**Background**

A rental firm lends cleaning machines to public pools, hotels and swimming schools. It needs a commercial robotic pool cleaner: a corded robot that drives over the pool floor, brushes it and filters the water. Crews change every week, and units are dropped, dragged over tiles and left in the sun. This is a premium product. Uptime and easy repair count for more than a low price.

**Goals**

- Cover at least 350 m² of floor an hour on straight runs, and turn on the spot.
- Filter at least 25 m³/h with a clean filter, and hold back particles of 60 µm.
- Carry 3 kg of wet dirt. One person empties it without tools.
- Cross drain covers up to 300 mm wide that stand 15 mm proud.
- Let a depot change brushes and drive parts with hand tools, without opening anything watertight.

**Constraints**

- Volume: 1,500 a year.
- Water: 0.4 to 7 m deep, chlorinated, up to 35 °C. Protection IP68.
- Mass: at most 27 kg dry, without the cable.
- Plan size: at most 700 mm wide and 650 mm long, without the cable, to fit the firm's van racks.
- Supply: the existing trolley gives 29 V DC, within the 30 V limit for equipment in pool water. It delivers 400 W, with short peaks of 20 A.
- Cable: the existing floating cable is 15 mm thick and carries plus, minus and data.
- Handling: each hand grip must bear 350 N, and each of two hauling points 330 N.
- Maker: a plastics moulder that assembles small machines. Moulds pay at this volume, but dedicated press tools for sheet metal don't. A small crew assembles by hand with power screwdrivers.

## Design

## What the pool asks for

A track speed of 12.5 m/min and a width of 600 mm give 12.5 × 0.6 × 60 = 450 m²/h, which leaves room for overlap.

Under water the robot should be only just heavy. I trim it to leave about 1.3 kg on the tracks and 0.5 kg on each roller; the pump jets add about 1 kg. At a friction of 0.6 the tracks grip with 2.3 × 9.81 × 0.6 = 14 N. Water drag at 0.21 m/s is about 5 N.

The harder drive case is the dry pool deck. At 24 kg and a friction of 0.8, each track can pull 94 N, or 94 × 0.0686 = 6.5 N m at its pulley. I rate the drive at 7 N m.

At 7 m the water presses with 0.069 MPa, which is 4.1 kN on a motor box floor of 301 × 197 mm.

## Layout

| Choice | Taken | Alternative | Why it loses |
|---|---|---|---|
| Running gear | two tracks, one gearmotor each | four wheels, one gearmotor each | two more gearmotors add 2.9 kg, and two more shafts pass through the watertight wall |
| Brush drive | gears from the track pulleys | separate brush motors | two more shafts through the watertight wall |
| Roller mounting | swing arms | fixed axles | a 15 mm cover under the front roller tips the robot onto its rear roller and lifts the tracks' front ends by 15 × 375/485 = 12 mm |
| Filter | canister lifted out of the top | bag under the belly | 27 kg must be turned over at each emptying |
| Pumps | inside the ring-shaped cartridge | above the filter | 85 mm motors raise the 360 mm crest to about 445, above the shallowest water |

## Tracks that can turn on the spot

The axles stand 265 mm apart and the tracks 430 mm. A 36:1 gearhead and a 20:56 gear pair reduce the motor speed by 101:1. The gearhead's 2.7 N m becomes 2.7 × 2.8 = 7.6 N m at the pulley, against the rating of 7.

The pull at 7 N m is 7/0.0686 = 102 N. An eccentric cam on each rear axle sets 60 N in each run. Half the pull comes off the slack run, so 9 N remains there. At the controller's limit of 10 N m half the pull is 10/0.0686/2 = 73 N, so that run goes loose. Before release the cams must be set above 73 N, or the limit brought below 2 × 60 × 0.0686 = 8.2 N m; a stall test must then show that no teeth skip.

The pinion overhangs its outer bearing by 45 mm. A tooth force of 133 N bends the 12 mm shaft to 133 × 45/170 = 35 MPa there, and to 133 × 30/109 = 37 MPa where its flats begin. The nose of each seal housing lies in a fork of the chassis, so the gear centres don't depend on the box's screws.

## Brushes that follow the floor

Gears of 46, 25 and 18 teeth turn each roller 2.56 times as fast as its pulley, which gives 1.56 times the track's surface speed. The right track turns the front roller and the left track the rear one. A roller geared to both tracks would tie them together and stop the robot turning on the spot.

The arms swing 30° up, which lifts a roller by 59 mm. Short steel stubs in a flooded PVC tube keep the rollers light.

## Water path and filter

Water rises through two floor slots, lifts a flap at each, and passes a 150 µm screen and then the 50 µm cartridge. The 72 pleats expose about 0.30 m². At 28 m³/h the water passes them at 26 mm/s.

Two 66 mm impellers run at 2,800 rpm. Without slip they would move 6,490 mm² × 2.33 m/s = 54 m³/h. I expect about 28 through the intakes and a clean filter.

The canister lifts over the pump tower. Foam rings under the lid seal it. At about 10 kPa they push up with 0.010 × 19,700 = 200 N, which hinges and latch share.

## One dry box

Both gearmotors, both pump motors and the board share one box. Four shafts leave it, each through two lip seals. The cover squeezes a 4 mm cord to 3.1 mm. Ribs and two pillars support the floor; a bare 4.5 mm floor spanning 188 mm would sag about 2.5 mm at 7 m.

Running current is 2 × 2.2 + 2 × 4.3 = 13 A, or 377 W at 29 V. All four current limits add up to 2 × 3.1 + 2 × 5.5 = 17.2 A. The board itself draws about 0.1 A more. The shafts carry off 2 × 0.28 × 293 + 2 × 7 × 3.04 = 207 W, so some 170 W heats the sealed box. Its temperature in 35 °C water must be worked out before release; it may need a metal wall to the water.

## Materials and processes

At 1,500 a year moulds pay for the plastics. Sheet steel is cut by laser, which needs no press tool.

| Pieces | Material | Process and what it asks |
|---|---|---|
| Chassis | ABS | injection moulded; slides for wall bosses and slots |
| Deck, side covers, lid, arms and their covers | ASA, for sun | injection moulded; drafted walls |
| Bumpers | PP-GF30 | injection moulded; drawn off lengthwise |
| Motor box and cover | PBT-GF30 | injection moulded; ribs instead of thick walls |
| Pulleys, gears, bushes, latch, vents | acetal | injection moulded; gears cored for even walls |
| Tracks | TPU over aramid cord | moulded endless |
| Canister | PC, clear | injection moulded; larger screw pilots, since PC cracks |
| Screen cage, port caps, lid disc, collar, ducts, cartridge rings | ABS | injection moulded |
| Impellers; shroud, grille, float | PP-GF30; PP | injection moulded |
| Hinges, tether handle and clamp; cable saddles | PA6-GF30; PA6 | injection moulded |
| Axles, roller stubs, journals, seal housings | stainless 316 | turned |
| Axle plates, cams, trim weight | stainless 316 | laser-cut |
| Motor brackets | stainless 304 | laser-cut, one bend |
| Roller tubes; hubs | PVC | sawn; injection moulded |
| Brush sleeves; side brushes | EPDM; TPU | moulded |
| Flaps; valves and drain lip | silicone | die-cut; pressed |
| Collar seal; trim floats | foam | die-cut; moulded |
| Control board | FR4 | etched, then fitted with parts |
| Bail; latch spring | stainless 316; 304 | bent; wound |

Motors, bearings, seals, O-rings, filter media, cable connectors and screws are bought.

## Cable and hauling

The cable enters through a keyhole in the rear bumper. Two toothed saddles clamp it before its plug. Two 6 mm cords run from the tether handle to steel eyes on the chassis, so hauling doesn't load the plug. A level pull of 330 N tips an eye over its 13 mm collar and puts 330 × 14.5/6.5 = 740 N into the M6 shank, or 37 MPa.

## Assembly and service

1. Fit the pump motors to the cover, and gearmotors, housings and board to the box. Close it and test it for leaks.
2. Fit the axles and lower the box into the chassis forks. Add the pinions.
3. Lay both pulleys into each slack track and slide all three onto the axles together; the track's guide rib can't pass the teeth of mounted pulleys.
4. Add rollers and arms, bumpers, lid and deck, side covers, filter and tether.

A track change takes off that side's brushes, cover and arms and slackens the rear axle; then the track comes off with both pulleys. The box stays shut. To remove the box, the running gear must come off first. That is the price of a short, sealed drive line, and the buyer hasn't agreed to it yet.

## Check against the brief

| Target | Verdict |
|---|---|
| 350 m²/h | met: 450 over the brushes, about 400 without the two unbrushed 33 mm strips under the arms |
| Turn on the spot | to be tested: the tracks' grip gives 14 × 0.215 = 3.0 N m, against 14 × 0.265/4 = 0.9 from their scrubbing and 5.9 × 0.243 = 1.4 from the rollers |
| 25 m³/h | to be tested; estimate 28 |
| 60 µm | not shown: the supplier must confirm the medium's 50 µm as an absolute rating, and the foam seals need a bypass test |
| 3 kg of wet dirt | to be tested: 3 kg of wet sand nearly fills the 1.7 L round the screen; missed with leaves, which fill it sooner. They need 3 L or more, so a bigger canister and hull before release: does the buyer want that, or is 3 kg of sand enough? |
| Emptying without tools | met: finger latch and lift-out canister |
| Drain covers 15 mm proud | met astride: 18.5 mm under the lowest screw heads; missed off centre, since the gear rings clear 13 mm. The arms have a radius of 55 mm round the axles and clear 71 − 55 = 16 mm there with new tracks, to be tested with worn ones; 58 mm would clear only 13. Their tips swing up with the rollers. Before release the gear rings must shrink to 55 mm too. With 53 teeth each draws its motor 3 mm forward, but the motor's bracket stands only 1 mm from the box's wall, so the gear pair, the motor's seat and the box must be worked out anew |
| Depot repair | met for whole rollers, side brushes, tracks, gears and pinions; missed for the gearmotors, which sit in the sealed box; the depot must swap the whole box unopened, and keep spare ones: will the buyer take that? |
| 0.4 m of water | met: 361 mm high |
| 7 m, IP68 | missed by the shaft seals: 0.069 MPa, where plain lip seals bear about 0.05 and less at the pumps' speed. Pressure-rated ones must replace them; then the box is to be tested |
| Chlorine, 35 °C, sun | to be tested, above all the acetal gears and the heat in the motor box |
| Drops, dragging over tiles | to be tested, from a height that the buyer must name |
| 27 kg | met: 24 kg |
| 700 × 650 mm | met: 601 × 587 with the arms level |
| 29 V, 400 W, 20 A | volts and peak met: 17.3 A, board included. About 380 W running leaves only 5% on estimated currents, so it must be measured. A full filter could ask about 415 W with the tracks at their rating, so the controller slows the pumps; that is to be tested |
| Grips 350 N, hauling points 330 N | to be tested |
| Premium cost | not costed |

Two more weak spots rest on the controller's settings. A full filter asks an estimated 0.32 N m of pump motors rated at 0.28. The controller therefore slows them to stay at 0.28, which costs some flow but keeps the robot at about 380 W. And if a roller jammed at the 14 N m that the drive can give, the smallest gear would see about 62 MPa at its tooth roots, close to acetal's yield. The controller therefore limits each track's motor to 3.1 A, or 10 N m at the pulley, still well over the dry deck's 6.5; that gives 62 × 10/14 = 44 MPa, and a stall test must prove it.

Four changes are not in the model yet: it still has the larger gear rings, the smaller canister and hull, the plain shaft seals, and tracks set to 60 N with a limit of 10 N m.

design.py (build123d, millimetres) builds the pieces and their assembly, and ends with product, the parts list, where each made piece names the folder of its shop programs. Its other words: bodies: what moves as one, the first standing still; joins: how the copies of a body hold; joints: a tree, each at 0 in the pose drawn; stops: copies that meet at the end of a range; loops: pins that close a linkage; couples: gears, screws, belts and cables; rolls: how it runs on the floor; springs: their two ends; cables: drawn only; order: each copy with the way it comes from, and how far; show: about six seconds of the product at work; along: threaded on before the wire is fixed; yearly: how many are made in a year; spec: the ratings, loads, sizes and flows of such a product; drives: what moves each axis; tools: tool points with their payload. Part 1 of 4:

FILE: design.py
"""Commercial robotic pool cleaner: two tracks, two brush rollers on swing arms, twin pumps and a lift-out filter.

x runs across the robot, y toward its nose, z up. Pieces of the running gear have their z axis across the
robot, measured from its middle. Pieces of the lid are drawn shut, and swung open in the assembly.
"""

import functools
import math

from build123d import *


# Mouldings and their screws
WALL, DECK_WALL = 3, 4
DRAFT = 1
SEAM = 0.3
ROOT, THIN_ROOT = 2, 1.2  # radii of the inside corners between thick walls and between thin ones
SHUT_OFF = 3.5  # lean of the edges at which the halves of a mould shut on each other
BOSS, PILOT, CLEAR = 8.6, 3.3, 4.6  # for 4.2 mm thread-forming screws
SMALL_BOSS, SMALL_PILOT, SMALL_CLEAR = 7.2, 2.7, 3.9  # for 3.5 mm ones
PC_PILOT = 3.1  # for those in polycarbonate, which cracks round a tighter one

# Hull: y and z of the shoulder, its radius, and the height over it at each of HULL_RIBS
HULL_RIBS = ((30,), (62, 76), (98, 112), (142,), (172,))
HULL_ROWS = [
    (-280, 311, 30, 1, 1, 1, 0, 0),
    (-248, 312, 31, 1, 1, 1, 0, 0),
    (-215, 314, 32, 2, 2, 1, 1, 0),
    (-168, 316, 34, 6, 5, 4, 3, 1),
    (-132, 317, 36, 23, 17, 8, 6, 2),
    (-95, 318, 37, 37, 31, 11, 9, 3),
    (-50, 319, 39, 42, 37, 11, 10, 3),
    (5, 319, 41, 40, 35, 7, 8, 3),
    (60, 317, 43, 33, 28, -2, 2, 3),
    (113, 311, 45, 22, 18, -10, -5, 2),
    (163, 300, 45, 10, 8, -14, -8, 1),
    (199, 286, 44, 1, 0, -12, -7, 0),
    (226, 268, 42, -4, -4, -8, -4, 0),
    (246, 243, 40, -3, -3, -4, -1, 0),
    (259, 212, 38, 2, 2, 1, 1, 0),
    (266, 175, 36, 4, 4, 3, 2, 1),
    (269, 134, 34, 4, 4, 3, 2, 1),
]
NOSE_CENTRE = (90, 125)  # the sections of the nose fan out from this y and z
FLANK_X, FLANK_Z = 280.5, 200  # half the width, at that height
FLANK_LEAN, FLANK_TAPER = 0.03, 0.011  # it narrows upward and toward the nose
TAIL_Y = -266  # seam of deck and rear bumper
SIDE_SEAM = [(TAIL_Y, 255), (-73, 228, 300), (-5, 200, 68), (55, 232, 80), (160, 204, 300), (212, 187)]
NOSE_SEAM = [(240, 200, 30), (252, 218), (320, 218)]
NOSE_LOW = [(196, 144), (197, 166, 25)]
TAIL_LOW = [(-241, 194), (-246, 236, 20), (TAIL_Y, 250)]
GRIP_FRAME = [(122, -50), (120, -36), (93, -24, 20), (80, 61, 24)]
GRIP_Z, GRIP_BACK = 248, 207.5
GRIP_SIZE = (134, 46, 9)
GRIP_SCREWS = [(-60, 246), (60, 246)]
GRIP_RIBS = (9, 26, 43, 60)
BAR_YS, BAR_Z, BAR_RIBS = (236, 244), 168, (-42, -14, 14, 42)  # the bar under the grip: backs of its upper and lower wall, and its underside
BEAM_Y, BEAM_ZS = 220, (186, 208)
NOSE_LIP = [(190, 288, 145, 169), (250, 286, 146, 167), (270, 279, 147, 165), (280, 262, 149, 163), (284, 236, 151, 161)]
TAIL_ROWS = [(-236, 283, 184, 314, 36), (-266, 282, 211, 312, 34), (-283, 280, 232, 309, 31), (-294, 275, 247, 302, 26), (-299, 266, 258, 293, 17)]
TONGUE = [(95, -280), (89, -224, 12)]
DECK_GATE_X, DECK_GATE_TOP = 103, 310.7  # in the deck's rear edge
TAIL_GRIP_Z, TAIL_GRIP_SIZE = 259, (152, 26, 9)
CABLE_SLOT_Y = -249
BUFFER_X, BUFFER_AT, BUFFER_HOLE = 282.8, (-257, 229), 6
DECK_SCREWS = [(x * s, y) for x, y in ((239, -219), (233, 222)) for s in (-1, 1)]
DECK_POST_Z = 195
VENT_ROWS = {239: [(-200, -171), (-155, -122)], 180: [(-229, -219), (-203, -174), (-158, -126)], 233: [(113, 150), (163, 198)], 172: [(128, 158), (170, 200), (213, 224)]}
COVER_X = 266  # inner rim of the side covers
HIGH_SCREWS = [(-181, 212), (29, 196), (171, 183)]
LOW_SCREWS = [(-48, 86), (28, 55)]
LOW_POST_X = 212
NOSE_SCREWS = [(-212, 186), (212, 186)]
TAIL_SCREWS = [(x, 244) for x in (-225, -120, 120, 225)]
TAIL_GUSSET = [(-259, 176), (-228, 176), (-236, 222), (-251, 250), (-259, 250)]

# Chassis
TUB_WALL = 4
FLOOR_Z, SHELF_Z, LEDGE_Z, RIM_Z = 22, 152, 190, 222
TUB_SIDE = [(188.5, FLOOR_Z, 10), (-189, FLOOR_Z, 10), (-190.4, 100, 30), (-255, 236), (-256, 300), (193.4, 300)]
TUB_LEDGE = [(-200, LEDGE_Z), (-259, LEDGE_Z, 6), (-261, 300), (-200, 300)]
LEDGE_CORNER = [(112, -259, 189), (258, -260, 218), (258, -234, 189)]  # the facet that takes the ledge's corner off
TUB_FRONT = [(185.5, FLOOR_Z, 10), (187.7, SHELF_Z - 1.3, 5), (257.5, SHELF_Z, 6), (260, 290)]
WING_X, WING_Y = (197, 253), 238
TAIL_WALL_Y = -260  # outer face of the tabs that carry the rear bumper
EYE_X, EYE_Y = 98, -247
EYE_TOP, EYE_SHANK = 213, 35
WEIGHT_SCREWS, WEIGHT_SIZE, WEIGHT_CORNER = [(-20, 99), (20, 99)], (64, 13, 6), 3
FLOAT_BLOCK, FLOAT_BLOCK_AT = (56, 44, 110), (221, 158)
PANEL_Y = 196  # raised middle of the front wall
CLAMP_XS, CLAMP_Y, CLAMP_Z, CLAMP_FOOT, CLAMP_PITCH = (-66, -46), -235, 210, 145, 26
CLAMP_BITE = 2  # of the ribs above and below into the cable's jacket

# Running gear
BELT_PITCH, BELT_SPAN, PULLEY_TEETH, BELT_TOOTH = 9.8, 27, 44, 3  # the span is the count of teeth from axle to axle
AXLE_Y, AXLE_Z, AXLE_D = BELT_PITCH * BELT_SPAN / 2, 71, 12
AXLE_SEAT, AXLE_COLLAR, AXLE_END, AXLE_HEX = 194, 196.5, 270, 17
JOURNAL_D = AXLE_D - 0.2  # runs in the moulded bushes
AXLE_PAD, AXLE_HOLE = 182, 10.2  # inner seat of the axle's plate or cam
PLATE_W, PLATE_T, CAM_T, CAM_THROW, TAKE_UP = 32, 6, 3, 3, 2  # the rear axles move so far each way
TRACK_X, TRACK_W = 215, 38
PULLEY_R = 67.5
BELT_LINE = BELT_PITCH * PULLEY_TEETH / (2 * math.pi)
BELT_CORD = (30, 0.8)
MODULE, GEAR_W, BACKLASH = 2, 8, 0.2
PINION_TEETH, RING_TEETH = 20, 56
RING_THINNING = 0.3  # off the ring's teeth, since the track's pull draws the pulley toward the pinion
SUN_TEETH, IDLER_TEETH, ROLLER_TEETH = 46, 25, 18
IDLER_GATE_R = 9
IDLER_BORE, IDLER_JOURNAL_D, IDLER_POST_D = 10, 9.8, 8
RING_X, GEARS_X = 192, 251  # inner faces of the pulley's gear ring and the brush's gears
PINION_X = RING_X - 1  # the pinion runs clear of the pulley's web
HUB_FROM, HUB_TO, HUB_D, HUB_FLATS = 198.2, 259.3, 22.6, 20
BUSH_D, BUSH_L, BUSH_FLANGE = 16, 6.5, 1.5
MESH_ROOM = 0.2  # the pinion stands so much further off, for the scatter of the mouldings
MOTOR_Y = AXLE_Y - MODULE * (PINION_TEETH + RING_TEETH) / 2 - MESH_ROOM
IDLER_AT = MODULE * (SUN_TEETH + IDLER_TEETH) / 2
ARM_L = IDLER_AT + MODULE * (IDLER_TEETH + ROLLER_TEETH) / 2
ARM_R, ARM_TIP_R = 55, 29
ARM_COVER_X, ARM_RIM_X, ARM_BOSS_X, ARM_FACE_X, ARM_FALL = 246, 248.5, 262.6, 277, 3
ARM_DOME = (210, 150)  # radii of its face across the arm and round its big end
ARM_LUG = (24, 44, 66)  # from and to degrees, radius
ARM_DOWN, ARM_UP = 4, 30
ROLLER_R, TUBE_D, TUBE_WALL, ROLLER_HALF = 42, 56, 5, 241
FIN_ROWS, FIN_STARTS, FIN_ANGLE = 13, 10, 38
ARM_ANGLE = math.degrees(math.asin((AXLE_Z - ROLLER_R) / ARM_L))
SHAFT_HEX, SHAFT_FROM, SHAFT_SHOULDER, SHAFT_END, SHAFT_FLAT_FROM, SHAFT_FLAT = 17, 224, 260.8, 291, 274, 4.5
BRUSH_R, BRUSH_FROM, BRUSH_TO, BRUSH_FINS = 42, 274, 301, 20

# Filter
FILTER_Y = -16
BOWL_Z, BOWL_TOP, BOWL_R, BOWL_MOUTH_R, BOWL_FOOT_R, BOWL_HOLE_R = 135, 287, 158, 153.5, 141, 85
PORT_HALF, PORT_Y, PORT_FOOT_Y, PORT_TOP, PORT_STEP_Y = 76, 187, 172, 274, 126
INLET_Y, INLET_SIZE = 150.5, (134, 23, 6)
WEIR_Y, WEIR_TOP = 136, 175
FLAP_PEGS = [(x, 163.5) for x in (-45, 0, 45)]
CAP_SCREWS = [(x * s, y) for x, y in ((83, 156), (83, 180)) for s in (-1, 1)]
BAIL_ANGLE, BAIL_Z, BAIL_D, BAIL_SPAN, BAIL_R = 48, 281, 4, 181, 6
CAGE_Z, CAGE_R, CAGE_TOP, CAGE_TOP_R, CAGE_RIBS, CAGE_BANDS = 141, 116, 245, 127, 20, 4
CAGE_HOLE_R, FOOT_GASKET = 104, 4.5
CARTRIDGE_R, CARTRIDGE_BORE_R, PLEATS, CARTRIDGE_LIFT = 114, 93, 72, 69

# Lid
LID_EDGE = [(124, -207, 14), (162, -158, 120), (184, -80, 200), (176, 50, 500), (152, 146, 120), (126, 184, 25)]
LID_GAP, SKIRT_Z, SKIRT_WALL, SKIRT_END = 5, 290, 2.8, 118  # the gap, wider in front, lets the lid's edge rise over the deck
HINGE_X, HINGE_Y, HINGE_Z, LID_OPEN = 114, 192, 213, 91
HINGE_FOOT_Y, HINGE_FOOT_Z, HINGE_PITCH, HINGE_TOE = 132, 276, 24, 15
LID_TAB_X, LID_TAB = 76, (13, 3)
BRACKET_Y, BRACKET_Z, BRACKET_PITCH, HINGE_EYE = 199, 243, 28, 5.1
DISC_R, DISC_Z, COLLAR_R = 156.5, 291, 87
DISC_RIBS = (145, 137, 121, 104)
GASKET_RS, GASKET_SIZE = (97.7, 151.5), (10, 6)  # on the cartridge and on the canister's rim
COLLAR_Z, COLLAR_BORE_R, COLLAR_FOAM = 279, 76, 6
DISC_SCREWS = [(x * s, y * t) for x, y in ((60, 114), (108, 71)) for s in (-1, 1) for t in (-1, 1)]
VENT_X, VENT_SIZE, VENT_SEAT = 128, (9, 20), 4
LID_POSTS = [(-115, -194), (115, -194)]
PUMP_PITCH, DUCT_D, DUCT_Z, DUCT_TOP = 76, 60, 281.5, 326
OUTLETS = [(1, 77, 343, 15), (-1, -98, 352, -14)]  # which pump, y, z, lean
LATCH_Y, LATCH_Z, LATCH_HALF, LATCH_SCREW_X, LATCH_PUSH, LATCH_STOP = -195, 304, 27, 37, 18, 20
HOOK_XS, HOOK_PLAY, HOOK_FOOT, HOOK_MARGIN = ((8.4, 13.1), (16.9, 23.4)), 0.45, -23.3, 0.35  # a window is wider than its hook by the margin
SPRING_Z, SPRING_L, SPRING_D, SPRING_WIRE = 293, 26.3, 8, 0.8

# Motor box
BOX_HALF, BOX_YS, BOX_Z, BOX_RIM, BOX_WALL = 152, (-98, 102), 32, 115, 4.5
BOX_LID_Z, CORD_D = 118.1, 4
BOX_SCREWS = [(x, -107.5) for x in (-135, -88, -42, 42, 88, 135)]  # the rear row leaves room for the drain lip's seat
BOX_SCREWS += [(x, 111.5) for x in (-135, -68, 0, 68, 135)] + [(x, y) for x in (-161.5, 161.5) for y in (-75, -25, 25, 90)]
BOX_FEET = [(x, y) for x in (-132, 132) for y in (-78, 8)]
GEARHEAD, GEARHEAD_X, GEARMOTOR_L, DRIVE_SHAFT_END = 52, 139, 112, 180
DRIVE_SHAFT_D = 11.97  # 12 f7: the outer bearing slides on
GEARHEAD_PILOT, GEARHEAD_PILOT_L, GEARHEAD_BOLT_R, DRIVE_FLATS = 28, 6.5, 22.5, 8
BEARING_X, BEARING_W, SEAL_X, SEAL_W, DRIVE_SEAL_D, PUMP_SEAL_D = 146, 8, 155, 5, 22, 16
HOUSING_FROM, HOUSING_SEAT, HOUSING_FACE, HOUSING_TO = 142.3, 160, 162.5, 165.7
HOUSING_BORE, HOUSING_D, HOUSING_FLANGE, HOUSING_NOSE, HOUSING_WEB = 34, 33.9, 39, 30, 19
GROOVE_X, GROOVE_D, GROOVE_W, KEEPER_R = 156.6, 30.7, 2.7, 22.5
BOX_PEGS, PEG_HOLE, PEG_SLOT = [(-102, -107.5), (102, 111.5)], 5.1, 6.7
MOUNT_X, MOUNT_PITCH, MOUNT_HOLE, MOUNT_SHEET = 120, 65, 4.5, 3  # the bend's radius equals the sheet
MOUNT_HALF, MOUNT_WING, MOUNT_LOW, MOUNT_HIGH = 25, 40, -24, 29.5  # about the motor's axis
PILLARS = [(-66, 22), (66, 22)]
TOWER_R, TOWER_Z = 75, 232
PUMP_D, PUMP_L, PUMP_SCREW_R, PUMP_SHAFT_END = 57, 85, 19, 264
PUMP_PILOT, PUMP_RING_SEAT = (22, 2), (9, 1.15)
SEAT_R, SEAT_Z, LIP_R = 90, 130, 112
IMPELLER_Z, IMPELLER_R, BLADES = 248, 33, 3
BLADE_ROOT, BLADE_TIP = (6, 257, 56, 2), (IMPELLER_R, 263, 45, 1.4)  # radius, height, pitch and camber
BLADE_ARC, BLADE_THICKNESS = 100, (4, 1.8)  # degrees; along the axis at root and tip
BLADE_PROFILE = [(-1, 0.5), (-0.5, 0.9), (0, 1), (0.5, 0.85), (1, 0.5)]  # place on the chord and share of the thickness
SHROUD_Z, SHROUD_R, GRILLE_Z = 250, BOWL_HOLE_R - 1, 275
BELL_Z, BELL_R = 254, 2  # the shroud's rounded mouths
GRILLE_SCREWS = [(x, y) for x in (-44, 44) for y in (-22, 22)]
BOARD_SIZE, BOARD_CORNER, BOARD_HOLE, BOARD_Y, BOARD_Z = (200, 100), 4, 3.8, -36, 47
BOARD_HOLES = [(x, y) for x in (-94, 94) for y in (-44, 44)]
SOCKET_X, SOCKET_Z = -118, 88
SUPPLY_PLUG, PLUG_HEIGHT = (-76, -34), 11.5  # on the board
BRIDGE_XS, MOTOR_PLUG_Y = (-63, -21, 21, 63), 40  # left track, rear pump, front pump, right track

# Tether
CABLE_D, CORD = 15, 6
TETHER_BORE, TETHER_TEETH, TETHER_TOOTH = 13.2, (-4, 1, 6), 1.2
TETHER_AT, TETHER_TURN, TETHER_SLOPE, HANDLE_SLOPE = (55, -428, 39), -31, 61, 12
FLOAT_L, FLOAT_D, FLOAT_AT = 134, 68, 83
HANDLE_SIZE, HANDLE_PIN = (160, 76, 5), (-8, 18)  # the pin lies so far along the cable and off it
HANDLE_PIN_Y, HANDLE_EYE = 46, 6.2
HINGE_RING_X, HANDLE_RING_X = 9.4, 33.4  # inner faces of the pins' E-clips

SIDE = Plane.YZ  # sketched in y and z, extruded along x
NOSE = Plane(origin=(0, 0, 0), x_dir=(-1, 0, 0), z_dir=(0, 1, 0))  # sketched in -x and z, extruded along y
GRIP = Plane(origin=(0, 0, 0), x_dir=(-1, 0, 0), z_dir=(0, 1, 1))  # square to the slope of the nose
CUT, KEEP = Mode.SUBTRACT, Mode.INTERSECT


def slope(degrees):
    return math.tan(math.radians(degrees))


def polar(radius, degrees):
    return radius * math.cos(math.radians(degrees)), radius * math.sin(math.radians(degrees))


def both(half):
    """The corners of a symmetric outline from those of its right half."""
    return [*half, *((-u, *rest) for u, *rest in reversed(half))]


def rect(width, height, radius=0, at=(0, 0)):
    return [(at[0] + i * width / 2, at[1] + j * height / 2, radius) for i, j in ((-1, -1), (1, -1), (1, 1), (-1, 1))]


def span(u0, u1, v0, v1, radius=0):
    return rect(abs(u1 - u0), abs(v1 - v0), radius, ((u0 + u1) / 2, (v0 + v1) / 2))


def moved_in(points, inset):
    """Each corner of a closed polygon after its sides have moved in, with its two directions and its turn (positive if convex)."""
    hand = math.copysign(1, sum(a.cross(b).Z for a, b in zip(points, points[1:] + points[:1])))
    for before, point, after in zip(points[-1:] + points[:-1], points, points[1:] + points[:1]):
        a, b = (point - before).normalized(), (after - point).normalized()
        yield point + Vector(-a.Y - b.Y, a.X + b.X) * (hand * inset / (1 + a.dot(b))), a, b, hand * math.atan2(a.cross(b).Z, a.dot(b))


def outline(corners, inset=0.0):
    """A closed wire through corners (u, v) or (u, v, radius), moved in by inset."""
    rounds = []
    for corner, (point, a, b, turn) in zip(corners, moved_in([Vector(c[0], c[1]) for c in corners], inset)):
        radius = max(corner[2] - inset * math.copysign(1, turn), 0.3) if corner[2:] and corner[2] else 0
        reach = radius * math.tan(abs(turn) / 2)
        rounds.append((point - a * reach, a, point + b * reach))
    edges = []
    for (start, way, end), (following, _, _) in zip(rounds, rounds[1:] + rounds[:1]):
        if (end - start).length > 1e-6:
            edges.append(Edge.make_tangent_arc(start, way, end))
        if (following - end).length > 1e-6:
            edges.append(Edge.make_line(end, following))
    return Wire(edges)


def prism(corners, z0, z1, draft=0.0, inset=0.0, on=Plane.XY):
    """An outline extruded from z0 to z1; its sides lean in by draft on the way."""
    foot = on.offset(z0) * outline(corners, inset)
    if not draft:
        return Solid.extrude(Face(foot), on.z_dir * (z1 - z0))
    return Solid.make_loft([foot, on.offset(z1) * outline(corners, inset + abs(z1 - z0) * slope(draft))], ruled=True)


def turned(profile, at=(0, 0), on=Plane.XY):
    """A profile of corners (r, z) revolved about the normal of a plane."""
    return (on.location * Pos(*at)) * Solid.revolve(Face(Plane.XZ * outline(profile)), 360, Axis.Z)


def post(d, z0, z1, at=(0, 0), draft=0.0, on=Plane.XY):
    """A round boss or hole: d across at z0, narrowing by draft toward z1."""
    return turned([(0, z0), (d / 2, z0), (d / 2 - abs(z1 - z0) * slope(draft), z1), (0, z1)], at, on)


def pilot(mouth, floor, at=(0, 0), on=Plane.XY, d=PILOT):
    """The cored hole of a thread-forming screw."""
    return post(d + 0.05, mouth, floor, at, 0.55, on)


def rib(a, b, tip, root, width=2.0, on=Plane.XY):
    """A rib from a to b, width thick at its tip and thicker toward its root."""
    along = (Vector(*b) - Vector(*a)).normalized()
    across = Vector(-along.Y, along.X) * width / 2
    return prism([(p.X, p.Y) for p in (Vector(*a) - across, Vector(*b) - across, Vector(*b) + across, Vector(*a) + across)], tip, root, -0.6, on=on)


def gusset(profile, x, tip, root, width=2.0):
    """A rib at x with an outline in y and z, width thick at the height tip and thicker toward root."""
    return prism(profile, x - 5, x + 5, on=SIDE) & rib((x, -320), (x, 320), tip, root, width)


def seat(d, floor, mouth, at=(0, 0), lead=0.6, on=Plane.XY):
    """A bore with a lead-in at its mouth."""
    way = math.copysign(1, mouth - floor)
    return turned([(0, floor), (d / 2, floor), (d / 2, mouth - way * lead), (d / 2 + lead * slope(30), mouth), (0, mouth)], at, on)


def hex_seat(across, floor, mouth, draft=0.0, lead=0.8):
    """A hexagonal socket, so far across at its floor, with a lead-in at its mouth."""
    neck = mouth - math.copysign(lead, mouth - floor)
    return prism(hexagon(across), floor, neck, -draft).fuse(prism(hexagon(across + 2 * abs(neck - floor) * slope(draft)), neck, mouth, -30))


def flatted(d, flat, z0, z1, flats=1, draft=0.0):
    """A round of diameter d with one or two flats at that distance from its axis."""
    return post(d, z0, z1, draft=draft) & prism(span(-d, d, -d if flats == 1 else -flat, flat), z0, z1, draft)


def hexagon(across):
    return [polar(across / math.sqrt(3), 60 * k) for k in range(6)]


def mirrored(shapes):
    """The shapes and their mirror images on the other side of the robot."""
    return [*shapes, *(shape.mirror(Plane.YZ) for shape in shapes)]


def creases(solid, inward=True):
    """The sharp edges of a solid: those of its inside corners, or of its outside ones."""
    normals = {}
    for face in solid.faces():
        for edge in face.edges():
            normals.setdefault(edge, []).append(face.normal_at(edge @ 0.5))
    return [edge for edge, (a, *b) in normals.items() if b and a.get_angle(b[0]) > 25 and solid.is_inside(edge @ 0.5 + (a - b[0]).normalized() * 0.1) == inward]


def blended(body, radius):
    """A body with its inside corners rounded."""
    return body.solid().fillet(radius, creases(body.solid()))


def eased(room, radius, floor):
    """A room that is to be cut out, with the edges of its floor rounded; floor is the way in which that lies."""
    return room.fillet(radius, room.faces().sort_by(Axis((0, 0, 0), floor))[-1].edges())


def outside_of(body):
    return prism(rect(700, 700), 0, 420).cut(body)


def gear(teeth, z0, phase=0.0, thinning=BACKLASH / 2):
    """An involute spur gear blank, 20 degrees, with a tooth at the angle phase."""
    pitch = MODULE * teeth / 2
    base, tip, root = pitch * math.cos(math.radians(20)), pitch + MODULE, pitch - 1.25 * MODULE
    involute = lambda r: math.tan(a := math.acos(min(base / r, 1))) - a
    half = lambda r: math.degrees((math.pi * MODULE / 2 - thinning) / (2 * pitch) + involute(pitch) - involute(r))
    edges = []
    for k in range(teeth):
        middle = phase + 360 * k / teeth
        up, down = ([polar(r, middle + side * half(r)) for r in (root, pitch, tip)] for side in (-1, 1))
        edges += [Edge.make_three_point_arc(*up), Edge.make_line(up[2], down[2]), Edge.make_three_point_arc(*down[::-1]), Edge.make_line(down[0], polar(root, middle + 360 / teeth - half(root)))]
    return Solid.extrude(Pos(0, 0, z0) * Face(Wire(edges)), (0, 0, GEAR_W))


def meshed(angle, teeth, follower, toward):
    """The angle at which a gear that lies in the direction toward meshes with one that stands at angle."""
    return toward + 180 - 180 / follower - (angle - toward) * teeth / follower


# ---------------------------------------------------------------- skin


def refined(rows):
    """The rows with one more between each two, on a smooth curve through them."""
    padded = [[2 * a - b for a, b in zip(*rows[:2])], *rows, [2 * b - a for a, b in zip(*rows[-2:])]]
    middles = [[(9 * (b + c) - a - d) / 16 for a, b, c, d in zip(*padded[k:k + 4])] for k in range(len(rows) - 1)]
    return [row for pair in zip(rows, middles) for row in pair] + rows[-1:]


@functools.cache
def hull(inset=0.0):
    """The body from which deck, lid and front bumper are cut, or that body so far under its skin."""
    sections = []
    for y, z, radius, *heights in refined(HULL_ROWS):
        foot = Vector(0, min(y, NOSE_CENTRE[0]), NOSE_CENTRE[1])
        top, up = (Vector(0, y, z) - foot).length, (Vector(0, y, z) - foot).normalized()
        flank = lambda h: FLANK_X - FLANK_TAPER * (foot + up * h).Y - FLANK_LEAN * ((foot + up * h).Z - FLANK_Z)
        half = [(flank(h), h) for h in (25, top - 2.3 * radius, top - 1.4 * radius, top - 0.55 * radius)]
        half += [(flank(top) - 0.55 * radius, top - 1), (flank(top) - 1.5 * radius, top), *((x, top + h) for xs, h in zip(HULL_RIBS[::-1], heights[::-1]) for x in xs[::-1])]
        poles = [foot + up * p.Y + Vector(p.X, 0, 0) for p, *_ in moved_in([Vector(*c) for c in both(half)], inset)]
        crown = Edge.make_bspline(poles, [0, 0, 0, *range(len(poles) - 2), *[len(poles) - 3] * 3], 3)
        sections.append(Wire([crown, Edge.make_line(poles[-1], poles[0])]))
    return Solid.make_loft(sections)


def below_deck(inset=0.0):
    """All that lies behind and below the deck's seams."""
    return prism([(-340, 420), (TAIL_Y, 420), *SIDE_SEAM, *NOSE_SEAM, (320, 60), (-340, 60)], -340, 340, inset=inset, on=SIDE)


def grip_frame(inset=0.0):
    return prism(both(GRIP_FRAME), 290, 400, inset=inset, on=GRIP)


def tongue(inset=0.0):
    return prism(both(TONGUE), 295, 330, inset=inset)


def well(inset):
    """The lid's opening, which widens upward."""
    return prism(both(LID_EDGE), SKIRT_Z - 30, 380, -0.6, inset - 0.3)


def lid_tabs(y, inset=0.0):
    """Two steps in the lid's front edge, which lies at y."""
    width, length = LID_TAB
    return mirrored([prism(rect(width - 2 * inset, 2 * length, 0, (LID_TAB_X, y)), 260, 310, 0.6 * inset)])


def deck_well(inset, at):
    """A recess for one of the deck's screws."""
    return post(11 - 2 * inset, DECK_POST_Z + WALL + inset, 330, at, -1.2)


BRACKET_SCREWS = [(s * HINGE_X + t * BRACKET_PITCH / 2, BRACKET_Y) for s in (-1, 1) for t in (-1, 1)]


def skirt_zone():
    """The skirt ends behind the hinge arms."""
    return prism([(-230, 280), (SKIRT_END, 280), (SKIRT_END + 100 * slope(SHUT_OFF), 380), (-230, 380)], -200, 200, on=SIDE)


def make_deck():
    with BuildPart() as inside:
        add(prism(both(LID_EDGE), SKIRT_Z, 345, -0.6, -SKIRT_WALL) & skirt_zone())  # skirt round the well
        add([deck_well(-2.4, at) & prism(rect(40, 40, 0, at), DECK_POST_Z + 1, 340) for at in DECK_SCREWS])
        add([post(15.5, DECK_POST_Z, DECK_POST_Z + 2, at) for at in DECK_SCREWS])
        add([post(BOSS, BRACKET_Z, 300, at, -0.6) for at in BRACKET_SCREWS])
        add([rib((x, y - 13), (x, y + 22), BRACKET_Z, 300, 2) for x, y in BRACKET_SCREWS])  # the hinge brackets bear on these ribs
        add(mirrored([rib((HINGE_X - BRACKET_PITCH / 2, BRACKET_Y), (HINGE_X + 52, BRACKET_Y), BRACKET_Z + 4, 300, 2)]))
        add([pilot(BRACKET_Z, BRACKET_Z + 34, at) for at in BRACKET_SCREWS], mode=CUT)
    with BuildPart() as opening:
        add([well(0), *lid_tabs(LID_EDGE[-1][1], -1)])
        add(mirrored([prism(span(103.5, 126.5, -209, -182.5, 2), SKIRT_Z, 306, DRAFT)]), mode=CUT)  # pockets for the lid's posts
        add([prism(rect(17, 21, 1, (x, y - 1.5)), 307, SKIRT_Z + WALL, DRAFT) for x, y in LID_POSTS])
    recesses = [deck_well(0, at) for at in DECK_SCREWS] + [post(CLEAR, DECK_POST_Z - 1, DECK_POST_Z + 5, at) for at in DECK_SCREWS]
    vents = mirrored([prism(span(x - 1.1, x + 1.1, *ends), 262, 330) for x, slits in VENT_ROWS.items() for ends in slits])
    with BuildPart() as deck:
        add(hull())
        add(hull(DECK_WALL).fuse(below_deck(-SEAM), grip_frame(-SEAM), tongue(-SEAM)).cut(inside.part), mode=CUT)
        add([opening.part, *recesses, *vents], mode=CUT)
    return deck.part


def cover_edge():
    """The outline of a side cover: the seam above, two wheel arches below, each with a nose that stops the arm's lugs."""
    def arch(s):
        stop = [polar(r, ARM_ANGLE + a) for r, a in ((69, ARM_LUG[0] - ARM_UP), (60.5, ARM_LUG[0] - ARM_UP), (60.5, ARM_DOWN - ARM_LUG[0]), (77, ARM_DOWN - ARM_LUG[0]))]
        return [(s * 110, 148, 45), (s * 78, 124, 45), *((s * (AXLE_Y - u), AXLE_Z + v) for u, v in stop), (s * 50, 42, 8)]
    front = [(y - SEAM, *rest) for y, *rest in NOSE_LOW[::-1]]
    return [*SIDE_SEAM[:-1], (SIDE_SEAM[-1][0] - SEAM, SIDE_SEAM[-1][1]), *front, (148, 153, 60), *arch(1), *arch(-1)[::-1], (-170, 150, 100), (-208, 158, 50), *TAIL_LOW]


def flank(inset=0.0):
    """All that lies inside the robot's side."""
    side = lambda z: FLANK_X - FLANK_LEAN * (z - FLANK_Z)
    profile = Plane.XZ.offset(300) * outline([(200, 20), (271, 20), (side(150), 150, 700), (side(290), 290), (200, 290)], inset)
    return Solid.extrude(Pos(300 * FLANK_TAPER, 0, 0) * Face(profile), Vector(-FLANK_TAPER, 1, 0) * 600)


def cover_wells(inset=0.0):
    """The recesses for a side cover's five screws."""
    return [post(9 - 2 * inset, x + WALL + min(inset, WALL), 290, at, -0.8, SIDE) for x, places in ((COVER_X, HIGH_SCREWS), (LOW_POST_X, LOW_SCREWS)) for at in places]


@functools.cache
def make_right_cover():
    with BuildPart() as cover:
        add(prism(cover_edge(), COVER_X, 290, DRAFT, on=SIDE))
        add(prism(cover_edge(), COVER_X - 1, 291, DRAFT, 2.4, SIDE) & flank(DECK_WALL), mode=CUT)
        add([post(13.4, x, 289, at, -0.8, SIDE) for x, places in ((COVER_X, HIGH_SCREWS), (LOW_POST_X, LOW_SCREWS)) for at in places])
        add(flank(), mode=KEEP)
        add(cover_wells(), mode=CUT)
        add([post(CLEAR, LOW_POST_X - 1, 280, at, on=SIDE) for at in HIGH_SCREWS + LOW_SCREWS], mode=CUT)
    return cover.part


def make_left_cover():
    with BuildPart() as cover:
        add(mirror(make_right_cover(), Plane.YZ, mode=Mode.PRIVATE))
    return cover.part


def nose_lip(inset=0.0):
    """The fender along the foot of the front bumper."""
    rows = [(y - inset * (y > 275), span(-x, x, z0, z1, (z1 - z0) / 2 - 1)) for y, x, z0, z1 in NOSE_LIP]
    return Solid.make_loft([NOSE.offset(y) * outline(corners, inset) for y, corners in rows], ruled=True)


def grip_pocket(inset=0.0):
    return prism(rect(*GRIP_SIZE, (0, GRIP_Z)), GRIP_BACK + inset, 300, -2, inset, NOSE)


def nose_zone(inset=0.0):
    """What the front bumper takes of the hull, below its grip."""
    return prism([*NOSE_LOW, SIDE_SEAM[-1], *NOSE_SEAM, (320, NOSE_LOW[0][1])], -340, 340, inset=inset, on=SIDE)


def nose_notch(inset=0.0, draft=DRAFT):
    return prism(both([(84, 130), (64, BAR_Z, 4)]), BAR_YS[1], 300, -draft, inset, NOSE)


def finger_gap():
    """The pocket's floor is open behind the bar, so that a hand closes round it."""
    width, height, corner = GRIP_SIZE
    return prism(span(corner - width / 2, width / 2 - corner, 205, GRIP_Z - height / 2), BAR_YS[0], GRIP_BACK - 10, -SHUT_OFF, on=NOSE)


def make_front_bumper():
    """As thick as the deck, since the robot is carried by the bar under its pocket."""
    with BuildPart() as inside:
        add([grip_pocket(-WALL), nose_notch(-WALL) & prism(rect(200, 600), NOSE_LOW[0][1], 200)])
        add([rib((x, BAR_Z), (x, GRIP_Z - 20), BAR_YS[1] + 0.5, 280, 1.8, NOSE) for x in BAR_RIBS])
        cheek, wing = (GRIP_SIZE[0] + WALL) / 2, WING_X[0] - 4
        add(mirrored([rib((cheek, BAR_Z - 6), (cheek, GRIP_Z - 16), BEAM_Y, 280, 1.7, NOSE), *(rib((cheek, z), (wing, z), BEAM_Y, 280, 1.7, NOSE) for z in BEAM_ZS)]))  # beam from the bar to the screws
        add([rib((-cheek, z), (cheek, z), BAR_YS[1] + 0.5, 280, 1.8, NOSE) for z in BEAM_ZS])
        add([post(BOSS, WING_Y, 280, at, -DRAFT, NOSE) for at in NOSE_SCREWS])
        add([rib((x - u, z - v), (x + u, z + v), WING_Y + 1.5, 280, 1.8, NOSE) for x, z in NOSE_SCREWS for u, v in ((0, 22), (22, 0))])
        add([pilot(WING_Y, WING_Y + 32, at, NOSE) for at in NOSE_SCREWS], mode=CUT)
    with BuildPart() as bumper:
        add([hull(), nose_lip()])
        add(hull(DECK_WALL).fuse(nose_lip(WALL), outside_of(nose_zone().fuse(grip_frame()))).cut(inside.part), mode=CUT)
        add([eased(grip_pocket(), THIN_ROOT, (0, -1, 0)), nose_notch(), finger_gap(), *(post(CLEAR, GRIP_BACK - 5, GRIP_BACK + 1, at, on=NOSE) for at in GRIP_SCREWS)], mode=CUT)
    return bumper.part


@functools.cache
def tail(inset=0.0):
    """The rounded end of the body, from which the rear bumper is cut."""
    rows = [(y + inset * share, inset * math.sqrt(1 - share**2), both([(x, z0, 0.45 * r), (x, z1, r)])) for (y, x, z0, z1, r), share in zip(TAIL_ROWS, (0, 0.3, 0.55, 0.8, 0.98))]
    return Solid.make_loft([NOSE.offset(y) * outline(corners, shift) for y, shift, corners in rows])


def tail_grip(inset=0.0):
    return prism(rect(*TAIL_GRIP_SIZE, (0, TAIL_GRIP_Z)), -276, -305, -2, inset, NOSE)


def tail_zone(inset=0.0):
    """What the rear bumper takes of the tail: all behind the deck, and an ear on each side."""
    ears = prism([(-300, 170), (-241, 170), *TAIL_LOW, (-300, 250)], 260, 310, inset=SEAM + inset, on=SIDE) & prism(span(-300, -271.7, 175, 260), TAIL_Y - 5, -230, SHUT_OFF, inset, NOSE)
    return prism(span(-320, TAIL_Y - inset, 160, 340), -310, 310, on=SIDE).fuse(*mirrored([ears]))


def cable_slot(inset=0.0):
    """The keyhole through which the cable's plug passes."""
    return prism(rect(140, 26, 11, (6, CABLE_SLOT_Y)), 296, 322, -2, inset).fuse(post(34 - 2 * inset, 296, 322, (-60, CABLE_SLOT_Y), -2))


def gate_pockets(inset=0.0):
    """Room under the rear bumper's front edge for the stubs of the deck's gates"""
    return mirrored([prism(span(DECK_GATE_X - 5, DECK_GATE_X + 5, DECK_GATE_TOP - 4, DECK_GATE_TOP + 0.3), TAIL_Y - 1, TAIL_Y + 1, -DRAFT, inset, NOSE)])


def make_rear_bumper():
    with BuildPart() as inside:
        add(tail_grip(-WALL))
        add([post(BOSS, TAIL_WALL_Y, -300, at, -0.6, NOSE) for at in TAIL_SCREWS])
        add([rib((x, 200), (x, 320), TAIL_Y - 0.5, -300, 1.6, NOSE) for x, _ in TAIL_SCREWS])  # bulkheads that carry the bosses
        add(mirrored([rib((TAIL_GRIP_SIZE[0] / 2 - 2, TAIL_SCREWS[2][1] + 8), (TAIL_SCREWS[2][0], TAIL_SCREWS[2][1]), TAIL_Y - 10, -300, 1.6, NOSE)]))
        add(tail(WALL / 2), mode=KEEP)
    with BuildPart() as bumper:
        add(tail())
        add(tail(DECK_WALL), mode=CUT)
        add(tail_zone(), mode=KEEP)
        add(inside.part)
        add(tail_grip().fuse(prism(rect(*TAIL_GRIP_SIZE, (0, TAIL_GRIP_Z)), -276, -270, on=NOSE)), mode=CUT)
        add(tongue() & prism([(-270, 308.8), (-220, 313), (-220, 316), (-270, 312.2)], -100, 100, on=SIDE))
        add([cable_slot(), *gate_pockets(), *mirrored([post(BUFFER_HOLE, BUFFER_X - 6, BUFFER_X + 1, BUFFER_AT, on=SIDE)])], mode=CUT)
        add([pilot(TAIL_WALL_Y, TAIL_WALL_Y - 28, at, NOSE) for at in TAIL_SCREWS], mode=CUT)
        grooves = [span(x - 18, x + 18, z - 0.9, z + 0.9) for x in (-60, -20, 20, 60) for z in (278, 284, 290, 296, 302)]  # tread of the grip
        grooves += [span(s * 266, s * x, z - 0.9, z + 0.9) for s in (-1, 1) for x, z in ((240, 272), (248, 263), (254, 254))]
        grooves += [span(s * 82, s * 83.2, 242, 305) for s in (-1, 1)]  # seams at the grip's ends
        add(Compound([prism(groove, -305, -280, on=NOSE) for groove in grooves]).cut(tail(1.0)), mode=CUT)
    return bumper.part


def make_buffer():
    r = BUFFER_HOLE / 2
    with BuildPart() as buffer:
        add(prism(rect(20, 23, 7), 0, 8, 10))
        fillet(buffer.faces().sort_by(Axis.Z)[-1].edges(), 2)
        add(turned([(0, 0), (r, 0), (r, -DECK_WALL), (r + 0.7, -DECK_WALL), (r - 0.8, -DECK_WALL - 3.5), (0, -DECK_WALL - 3.5)]))
    return buffer.part


# ---------------------------------------------------------------- lid


def outlet_plane(y, z, lean):
    return Plane(origin=(0, y, z), x_dir=(1, 0, 0), z_dir=(0, slope(lean), 1))


HINGE_SCREWS = [(s * HINGE_X + t * HINGE_PITCH / 2, HINGE_FOOT_Y) for s in (-1, 1) for t in (-1, 1)]
LATCH_SCREWS = [(-LATCH_SCREW_X, LATCH_Y), (LATCH_SCREW_X, LATCH_Y)]
LID_RING_R = DISC_R + 3

def make_lid():
    middle = (0, FILTER_Y)
    disc_screws = [(x, y + FILTER_Y) for x, y in DISC_SCREWS]
    edge = both([(x, y - LID_GAP * (y > 0), r) for x, y, r in LID_EDGE])
    heel, toe = HINGE_FOOT_Y - 7, HINGE_FOOT_Y + HINGE_TOE
    pedestal = [(heel - 20, 335), (heel - 20, DISC_Z + 3), (heel, DISC_Z - 1), (heel + 0.5, HINGE_FOOT_Z), (toe, HINGE_FOOT_Z), (toe + 14, HINGE_FOOT_Z + 4), (toe + 14, 335)]  # over the hinge arms' feet
    with BuildPart() as inside:
        add(turned([(DISC_R + 0.9, DISC_Z - 2), (LID_RING_R - 0.4, DISC_Z - 2), (LID_RING_R + 0.3, 356), (DISC_R + 0.2, 356)], middle))  # wall round the disc
        add([post(SMALL_BOSS - 0.6, DISC_Z + 2.5, 360, at, -0.5) for at in disc_screws])
        add([post(BOSS, HINGE_FOOT_Z, 320, at, -0.6) for at in HINGE_SCREWS] + [post(BOSS, DUCT_TOP, 370, middle, -0.6)])
        add([gusset(pedestal, x, HINGE_FOOT_Z, 335, 1.8) for x, _ in HINGE_SCREWS] + mirrored([rib((HINGE_X - HINGE_PITCH / 2, HINGE_FOOT_Y), (HINGE_X + HINGE_PITCH / 2, HINGE_FOOT_Y), HINGE_FOOT_Z, 335, 1.8)]))
        add([rib(*(Vector(*middle) + Vector(*polar(r, a)) for r in (4.15, 6.6)), DUCT_TOP - 6, 370, 1.2) for a in range(45, 360, 90)])  # fins that hold the ducts' spacer
        add([rib((s * 78, FILTER_Y + y), (s * 98, FILTER_Y + y), DISC_Z + 5, 360, 1.4) for s in (-1, 1) for y in (-22, 22)])  # ribs that hold the collar down
        add([post(9, SKIRT_Z + WALL + 0.3, 320, at, -DRAFT) for at in LID_POSTS])
        add([post(8, LATCH_Z - 2, 320, at, -DRAFT) for at in LATCH_SCREWS])
        add(mirrored([prism(span(LATCH_HALF + 0.6, LATCH_HALF + 3.6, -205, -172), LATCH_Z - 2, 322, -0.6), rib((52, -205), (52, -166), 307, 324)]))  # cheeks of the latch
        add(mirrored([rib((5.6, -181), (5.6, -174), DISC_Z - 2, 322, 1.8)]))  # seat of the latch's spring
        holes = [pilot(DISC_Z + 2.5, DISC_Z + 27, at, d=SMALL_PILOT) for at in disc_screws] + [pilot(LATCH_Z, LATCH_Z + 10, at, d=2.3) for at in LATCH_SCREWS]
        holes += [pilot(HINGE_FOOT_Z, HINGE_FOOT_Z + 20, at) for at in HINGE_SCREWS] + [pilot(DUCT_TOP, DUCT_TOP + 31, middle)] + [post(5.4, SKIRT_Z, 320, at, 0.6) for at in LID_POSTS]
        add([*holes, prism(span(LATCH_Y - 2.02, LATCH_Y + 2.02, LATCH_Z - 4, LATCH_Z + 2), -LATCH_SCREW_X - 6, LATCH_SCREW_X + 6, on=SIDE)], mode=CUT)  # and the bed of the latch's pin
    with BuildPart() as plan:
        add([prism(edge, 250, 380, inset=0.5), *lid_tabs(LID_EDGE[-1][1] - LID_GAP - 0.5)])
        add(prism(span(-LATCH_HALF - 0.4, LATCH_HALF + 0.4, -215, -188), 300, 330), mode=CUT)
        for _, y, z, lean in OUTLETS:
            with BuildSketch(Plane.XY.offset(z - 25)):
                with Locations((0, y - math.copysign(1.6, lean))):
                    Ellipse(DUCT_D / 2 + 3.4, DUCT_D / 2 + 4.4)
            extrude(amount=50, mode=CUT)
    lip = prism(edge, 380, 250, 0.6, 0.2).cut(prism(edge, 380, 250, -0.6, 4.6), prism(span(-200, 200, 135, 200), 250, 380)).cut(hull(WALL + 4))  # round its edge
    with BuildPart() as lid:
        add(hull() & plan.part)
        add((hull(WALL) & prism(edge, 245, 385, inset=-8)).cut(inside.part, lip), mode=CUT)
    return lid.part


def make_disc():
    with BuildPart() as disc:
        add(turned([(COLLAR_R + 0.3, DISC_Z), (DISC_R, DISC_Z), (DISC_R, DISC_Z + 2.5), (COLLAR_R + 1.3, DISC_Z + 2.5), (COLLAR_R + 0.3, DISC_Z + 1.5)]))  # its chamfer clears the round under the collar's flange
        add([turned([(r - 0.9, DISC_Z - 2), (r + 0.9, DISC_Z - 2), (r + 1.2, DISC_Z), (r - 1.2, DISC_Z)]) for r in DISC_RIBS])
        add([Rot(0, 0, a) * prism(span(COLLAR_R + 0.5, COLLAR_R + 2.9, -4.5, 4.5), DISC_Z, DISC_Z - 5, DRAFT) for a in range(0, 360, 90)])  # lugs that centre the collar
        with BuildSketch(Plane.XY.offset(DISC_Z)):
            SlotArc(Edge.make_circle((DISC_RIBS[2] + DISC_RIBS[3]) / 2, start_angle=257, end_angle=283), 11)
        extrude(amount=0.6, mode=CUT)  # field for a label
        with BuildSketch(Plane.XY.offset(DISC_Z)):
            with Locations((-VENT_X, 0), (VENT_X, 0)):
                Ellipse(VENT_SIZE[0] + 3.5, VENT_SIZE[1] + 3.5)
        extrude(amount=-4, mode=CUT)
        with BuildSketch(Plane.XY.offset(DISC_Z)):
            with Locations((-VENT_X, 0), (VENT_X, 0)):
                Ellipse(*VENT_SIZE)
            with Locations(*DISC_SCREWS):
                Circle(SMALL_CLEAR / 2)
        extrude(amount=4, mode=CUT)
    return disc.part


def oval(grow, z):
    return Pos(0, 0, z) * Wire(Edge.make_ellipse(VENT_SIZE[0] + grow, VENT_SIZE[1] + grow))


def make_vent():
    with BuildPart() as vent:
        add([Solid.extrude(Face(oval(3, 0)), (0, 0, -2.5)), Solid.extrude(Face(oval(-0.05, 0)), (0, 0, 2.6))])
        add(Solid.make_loft([oval(0.35, 2.6), oval(-0.3, VENT_SEAT)], ruled=True))  # barb
        with BuildSketch():
            Ellipse(VENT_SIZE[0] - 1.6, VENT_SIZE[1] - 1.6)
            Rectangle(2.4, 50, mode=CUT)
            Circle(3.5, mode=CUT)
            Circle(1.5)
        extrude(amount=5, both=True, mode=CUT)
    return vent.part


def make_vent_valve():
    """Lets the air out as the robot sinks; the pumps' suction draws it onto its seat."""
    with BuildPart() as valve:
        add(Solid.extrude(Face(oval(0, VENT_SEAT)), (0, 0, 1)))
        add(turned([(0, VENT_SEAT), (1.5, VENT_SEAT), (1.5, -2.5), (1.9, -2.5), (1.1, -4), (0, -4)]))
    return valve.part


def gasket(r, z, height):
    """A strip of foam, squeezed by a third when the lid is latched."""
    width = GASKET_SIZE[0]
    with BuildPart() as strip:
        add(turned(span(r - width / 2, r + width / 2, z, z + height)))
    return strip.part


def make_collar():
    top, shelf = DISC_Z + 2.5, COLLAR_Z + 2.4
    with BuildPart() as collar:
        add(turned([(COLLAR_BORE_R, COLLAR_Z), (COLLAR_R - 0.4, COLLAR_Z), (COLLAR_R, top, THIN_ROOT), (COLLAR_R + 7, top), (COLLAR_R + 7, top + 2.5), (COLLAR_R - 2.4, top + 2.5, 2.5), (COLLAR_R - 2.8, shelf, THIN_ROOT), (COLLAR_BORE_R, shelf)]))
    return collar.part


def make_collar_seal():
    """Lands on the shroud's plate, and parts the pumps' outflow from their suction."""
    with BuildPart() as seal:
        with BuildSketch():
            Circle(COLLAR_R - 1)
            Circle(COLLAR_BORE_R, mode=CUT)
        extrude(amount=COLLAR_FOAM)
    return seal.part


def duct_mouth(end):
    return Plane(origin=(0, FILTER_Y + end * PUMP_PITCH / 2, DUCT_Z + WALL))


def duct_axis(end, y, z, lean):
    return (Vector(0, y, z) - duct_mouth(end).origin).normalized()


def duct_tube(end, y, z, lean, inset=0.0, past=0.0):
    """A duct, from its mouth over a pump to its outlet in the lid; inset from its outside."""
    beyond = duct_axis(end, y, z, lean) * past
    return Solid.make_loft([Pos(-beyond) * Wire.make_circle(DUCT_D / 2 + 1.5 - inset, duct_mouth(end)), Pos(beyond) * Wire.make_circle(DUCT_D / 2 + 3 - inset, outlet_plane(y, z, lean))], ruled=True)


LUG_Z, LUG_HOLE = DUCT_Z + 3.5, 4.5


def duct(end, y, z, lean):
    """The lugs of both ducts lie one on the other under a single screw."""
    mouth, lug = (0, FILTER_Y + end * PUMP_PITCH / 2), LUG_Z + WALL * (end > 0)
    with BuildPart() as body:
        add(duct_tube(end, y, z, lean))
        add(turned([(0, DUCT_Z), (33, DUCT_Z), (33.7, DUCT_Z + WALL - 0.1), (28, DUCT_Z + WALL + 0.45), (0, DUCT_Z + WALL + 0.45)], mouth))  # rim that meets the grille
        add(prism([(-5, FILTER_Y - end * 4.1, 3), (5, FILTER_Y - end * 4.1, 3), (5, FILTER_Y + end * 17), (-5, FILTER_Y + end * 17)], lug, lug + WALL))
        split(bisect_by=Plane(origin=(0, FILTER_Y - end * 4.1, lug + WALL), z_dir=duct_axis(end, y, z, lean).rotate(Axis.X, 90 * end)).offset(-0.8), keep=Keep.BOTTOM)  # chamfer that takes the gate
        add([duct_tube(end, y, z, lean, WALL, 6), post(LUG_HOLE, lug, lug + WALL, (0, FILTER_Y))], mode=CUT)
    return body.part


def make_front_duct():
    return duct(*OUTLETS[0])


def make_rear_duct():
    return duct(*OUTLETS[1])


def hinge_edge():
    """The gooseneck, about its pin."""
    spoke = Vector(*polar(1, 205))
    across = Vector(-spoke.Y, spoke.X)
    eye = [((p := spoke * s + across * t).X, p.Y, r) for s, t, r in ((76, -6, 3), (-6, -6, 5.9), (-6, 6, 5.9), (88, 6, 12))]
    y, z = HINGE_FOOT_Y - HINGE_Y, HINGE_FOOT_Z - HINGE_Z - 2
    return [*eye, (-90, 15, 60), (y - 7, z), (y + 7, z), (-78, 13, 50)]


def make_hinge_arm():
    y, z = HINGE_FOOT_Y - HINGE_Y, HINGE_FOOT_Z - HINGE_Z
    with BuildPart() as arm:
        for side in (-1, 1):
            add(prism(hinge_edge(), 0, side * 5, DRAFT, on=SIDE))
            add(prism(hinge_edge(), side * 5.5, side * 1.6, DRAFT, 2.8, SIDE).cut(post(15, -9, 9, on=SIDE)), mode=CUT)
        add(prism(span(-HINGE_PITCH / 2 - 6, HINGE_PITCH / 2 + 6, y - 8, y + HINGE_TOE, 4), z - 4, z))
        add([post(CLEAR, z - 5, z + 1, (s * HINGE_PITCH / 2, y)) for s in (-1, 1)] + [post(5.2, -9, 9, on=SIDE)], mode=CUT)
    return arm.part


def make_hinge_bracket():
    """A clevis under the deck, about its pin. Its rear edge stops the open lid"""
    y, z = BRACKET_Y - HINGE_Y, BRACKET_Z - HINGE_Z
    stop = -(z - 4) * slope(115 - LID_OPEN) + 6 / math.cos(math.radians(115 - LID_OPEN))
    with BuildPart() as bracket:
        add(prism(both([(20, y + 7, 2), (20, -8, 2), (5.2, -8), (5.2, stop)]), z - 4, z, DRAFT))
        add(mirrored([prism(span(5.3, 9.3, -9, y + 8), z - 3, -7, 0.6) & prism([(-7.6, z), (-6.5, -7, 5), (6, -7, 5), (y + 6, z)], 0, 12, on=SIDE)]))
        add([post(CLEAR, z - 5, z + 1, (s * BRACKET_PITCH / 2, y)) for s in (-1, 1)] + [post(HINGE_EYE, -12, 12, on=SIDE)], mode=CUT)
    return bracket.part


def hook_face():
    """Tip and root of a hook's face. It is square to the line from the pin to the skirt's edge, so the lid's lift can't turn the latch."""
    edge = Vector(LID_EDGE[0][1] - SKIRT_WALL - LATCH_Y, SKIRT_Z - LATCH_Z)
    touch, along = edge * (1 + HOOK_PLAY / edge.length), edge.normalized().rotate(Axis.Z, -90)
    return touch + along * 1.7, touch + along * ((-10 - touch.X) / along.X)


def make_latch():
    """About its pin. Pressing the tab swings four hooks out from under the deck's skirt; the tab's front edge rests on the lid."""
    tip, root = hook_face()
    hook = [(tip.X, tip.Y), (tip.X - 0.5, tip.Y - 0.55), (-12.4, HOOK_FOOT), (-9, HOOK_FOOT), (-9, root.Y), (root.X, root.Y)]
    with BuildPart() as latch:
        add(prism([(11, 15), (11, 17.2), (-3, 18.8, 30), (-29, 26.8), (-29.8, 23.6), (-4, 15.2), (7, 14.9)], -50, 50, on=SIDE) & prism(both([(41, 11, 3), (46, -23, 5), (20, -29, 80)]), 0, 40))  # tab
        add(prism([(-6.5, 18), (-10, 0), (-10, HOOK_FOOT), (-6.5, HOOK_FOOT), (-6.5, 0), (-3.6, 14.74), (6.6, 14.89), (6.6, 16)], -LATCH_HALF, LATCH_HALF, on=SIDE))  # leg
        for x in (-25.3, -15, -6.5, 6.5, 15, 25.3):
            add(prism([(-7, HOOK_FOOT + 1), (5, -6, 9), (5, 16), (-4.5, 16), (-7, 0)], -30, 30, on=SIDE) & rib((x, -30), (x, 30), 6, -7, 2.6, NOSE))
        add(mirrored([prism(span(-11, -6, root.Y, tip.Y + HOOK_MARGIN), x0 - HOOK_MARGIN, x1 + HOOK_MARGIN, on=SIDE) for x0, x1 in HOOK_XS]), mode=CUT)  # windows through which the hooks are moulded
        add(mirrored([prism(hook, *xs, on=SIDE) for xs in HOOK_XS]))
        add(post(5, -7, -2, (0, SPRING_Z - LATCH_Z), 5, NOSE))
        add(post(4.2, -30, 30, on=SIDE), mode=CUT)
    return latch.part


def make_latch_spring():
    with BuildPart() as spring:
        add(turned(span(SPRING_D / 2 - SPRING_WIRE, SPRING_D / 2, 0, SPRING_L)))
    return spring.part


# ---------------------------------------------------------------- chassis


def tub_blocks(inset=0.0):
    """What the chassis is made up of: a tub that is narrow between the tracks and wide above them, its ledge, two wings toward the nose, a raised panel in front and a belly behind."""
    a, b, c = map(Vector, LEDGE_CORNER)
    corner = prism(rect(900, 900), -inset, 200, on=Plane(origin=a, z_dir=(c - a).cross(b - a)))
    width = prism(both(TUB_FRONT), -300, 300, inset=inset, on=NOSE)
    return [
        prism(TUB_SIDE, -300, 300, inset=inset, on=SIDE) & width,
        prism(TUB_LEDGE, -300, 300, inset=inset, on=SIDE).cut(*mirrored([corner])) & width,
        *mirrored([prism(span(*WING_X, 160, WING_Y - 0.6, 8), SHELF_Z + 4 + inset, 280, -DRAFT, inset)]),
        prism(both([(92, 170), (92, 186), (82, PANEL_Y - 1.3)]), FLOOR_Z + 14 + inset, 280, -DRAFT, inset),
        prism([(-180, 86), (-192.5, 99, 20), (-238, 184, 6), (-239, 215), (-180, 215)], -110, 110, inset=inset, on=SIDE) & prism(both([(104.7, -170), (72, -245)]), 60, 240, inset=inset),
    ]


def tub(inset=0.0):
    """The chassis as a solid."""
    with BuildPart() as body:
        add(tub_blocks(inset))
    return body.part


def tub_room():
    """The inside of the chassis, round in the corners of its walls."""
    with BuildPart() as room:
        add([block.solid().fillet(ROOT, [edge for edge in creases(block.solid(), False) if min((edge @ 0).Z, (edge @ 1).Z) < LEDGE_Z + 15]) for block in tub_blocks(TUB_WALL)])
    return room.part


def above_rim(inset=0.0):
    """What is left off the top of the tub: it falls toward the nose, and is cut low where the hinge arms swing."""
    return prism([(-300, RIM_Z), (150, RIM_Z), (186, 197), (300, 197), (300, 330), (-300, 330)], -300, 300, inset=inset, on=SIDE).fuse(*mirrored([prism([(96, 180), (182, 180), (186, 230), (92, 230)], 170, 210, inset=inset, on=NOSE)]))


def chimney(end, inset=0.0):
    """The intake that rises from a slot in the floor to one port of the canister; inset from its bore."""
    return prism(rect(*INLET_SIZE, (0, FILTER_Y + end * INLET_Y)), BOWL_Z + (inset >= 0), FLOOR_Z + (1 if inset < 0 else -1), -0.6, inset)


def chimney_wall(end):
    """An intake, with the round at its foot."""
    foot = prism(rect(*INLET_SIZE, (0, FILTER_Y + end * INLET_Y)), FLOOR_Z + TUB_WALL, FLOOR_Z + WALL, inset=-6.4)
    return blended(chimney(end, -WALL).split(Plane.XY.offset(FLOOR_Z + WALL)).fuse(foot), ROOT).cut(chimney(end))


GRIP_TAB_Y = PANEL_Y - 2.5
CLAMP_SCREWS = [(x, CLAMP_Y + s * CLAMP_PITCH / 2) for x in CLAMP_XS for s in (-1, 1)]
TALL_POSTS = [(DECK_POST_Z, at) for at in DECK_SCREWS] + [(CLAMP_Z, at) for at in CLAMP_SCREWS]


def fork():
    """Takes the nose of a seal housing, and so sets the pinion's distance from the front axle"""
    x, half, top = (HOUSING_FACE + HOUSING_TO) / 2 + 0.3, HOUSING_NOSE / 2, AXLE_Z + 10
    notch = both([(half + 3.5, top + 1), (half + 0.12, top - 4), (half - 0.08, AXLE_Z - half - 0.3, half - 0.2)])
    web = rib((x, MOTOR_Y - 27), (x, MOTOR_Y + 27), top, FLOOR_Z, 2.8).cut(prism([(MOTOR_Y + y, *rest) for y, *rest in notch], 155, 175, on=SIDE))
    return [web, *(rib((x, MOTOR_Y + s * 26), (190, MOTOR_Y + s * 26), top, FLOOR_Z) for s in (-1, 1))]
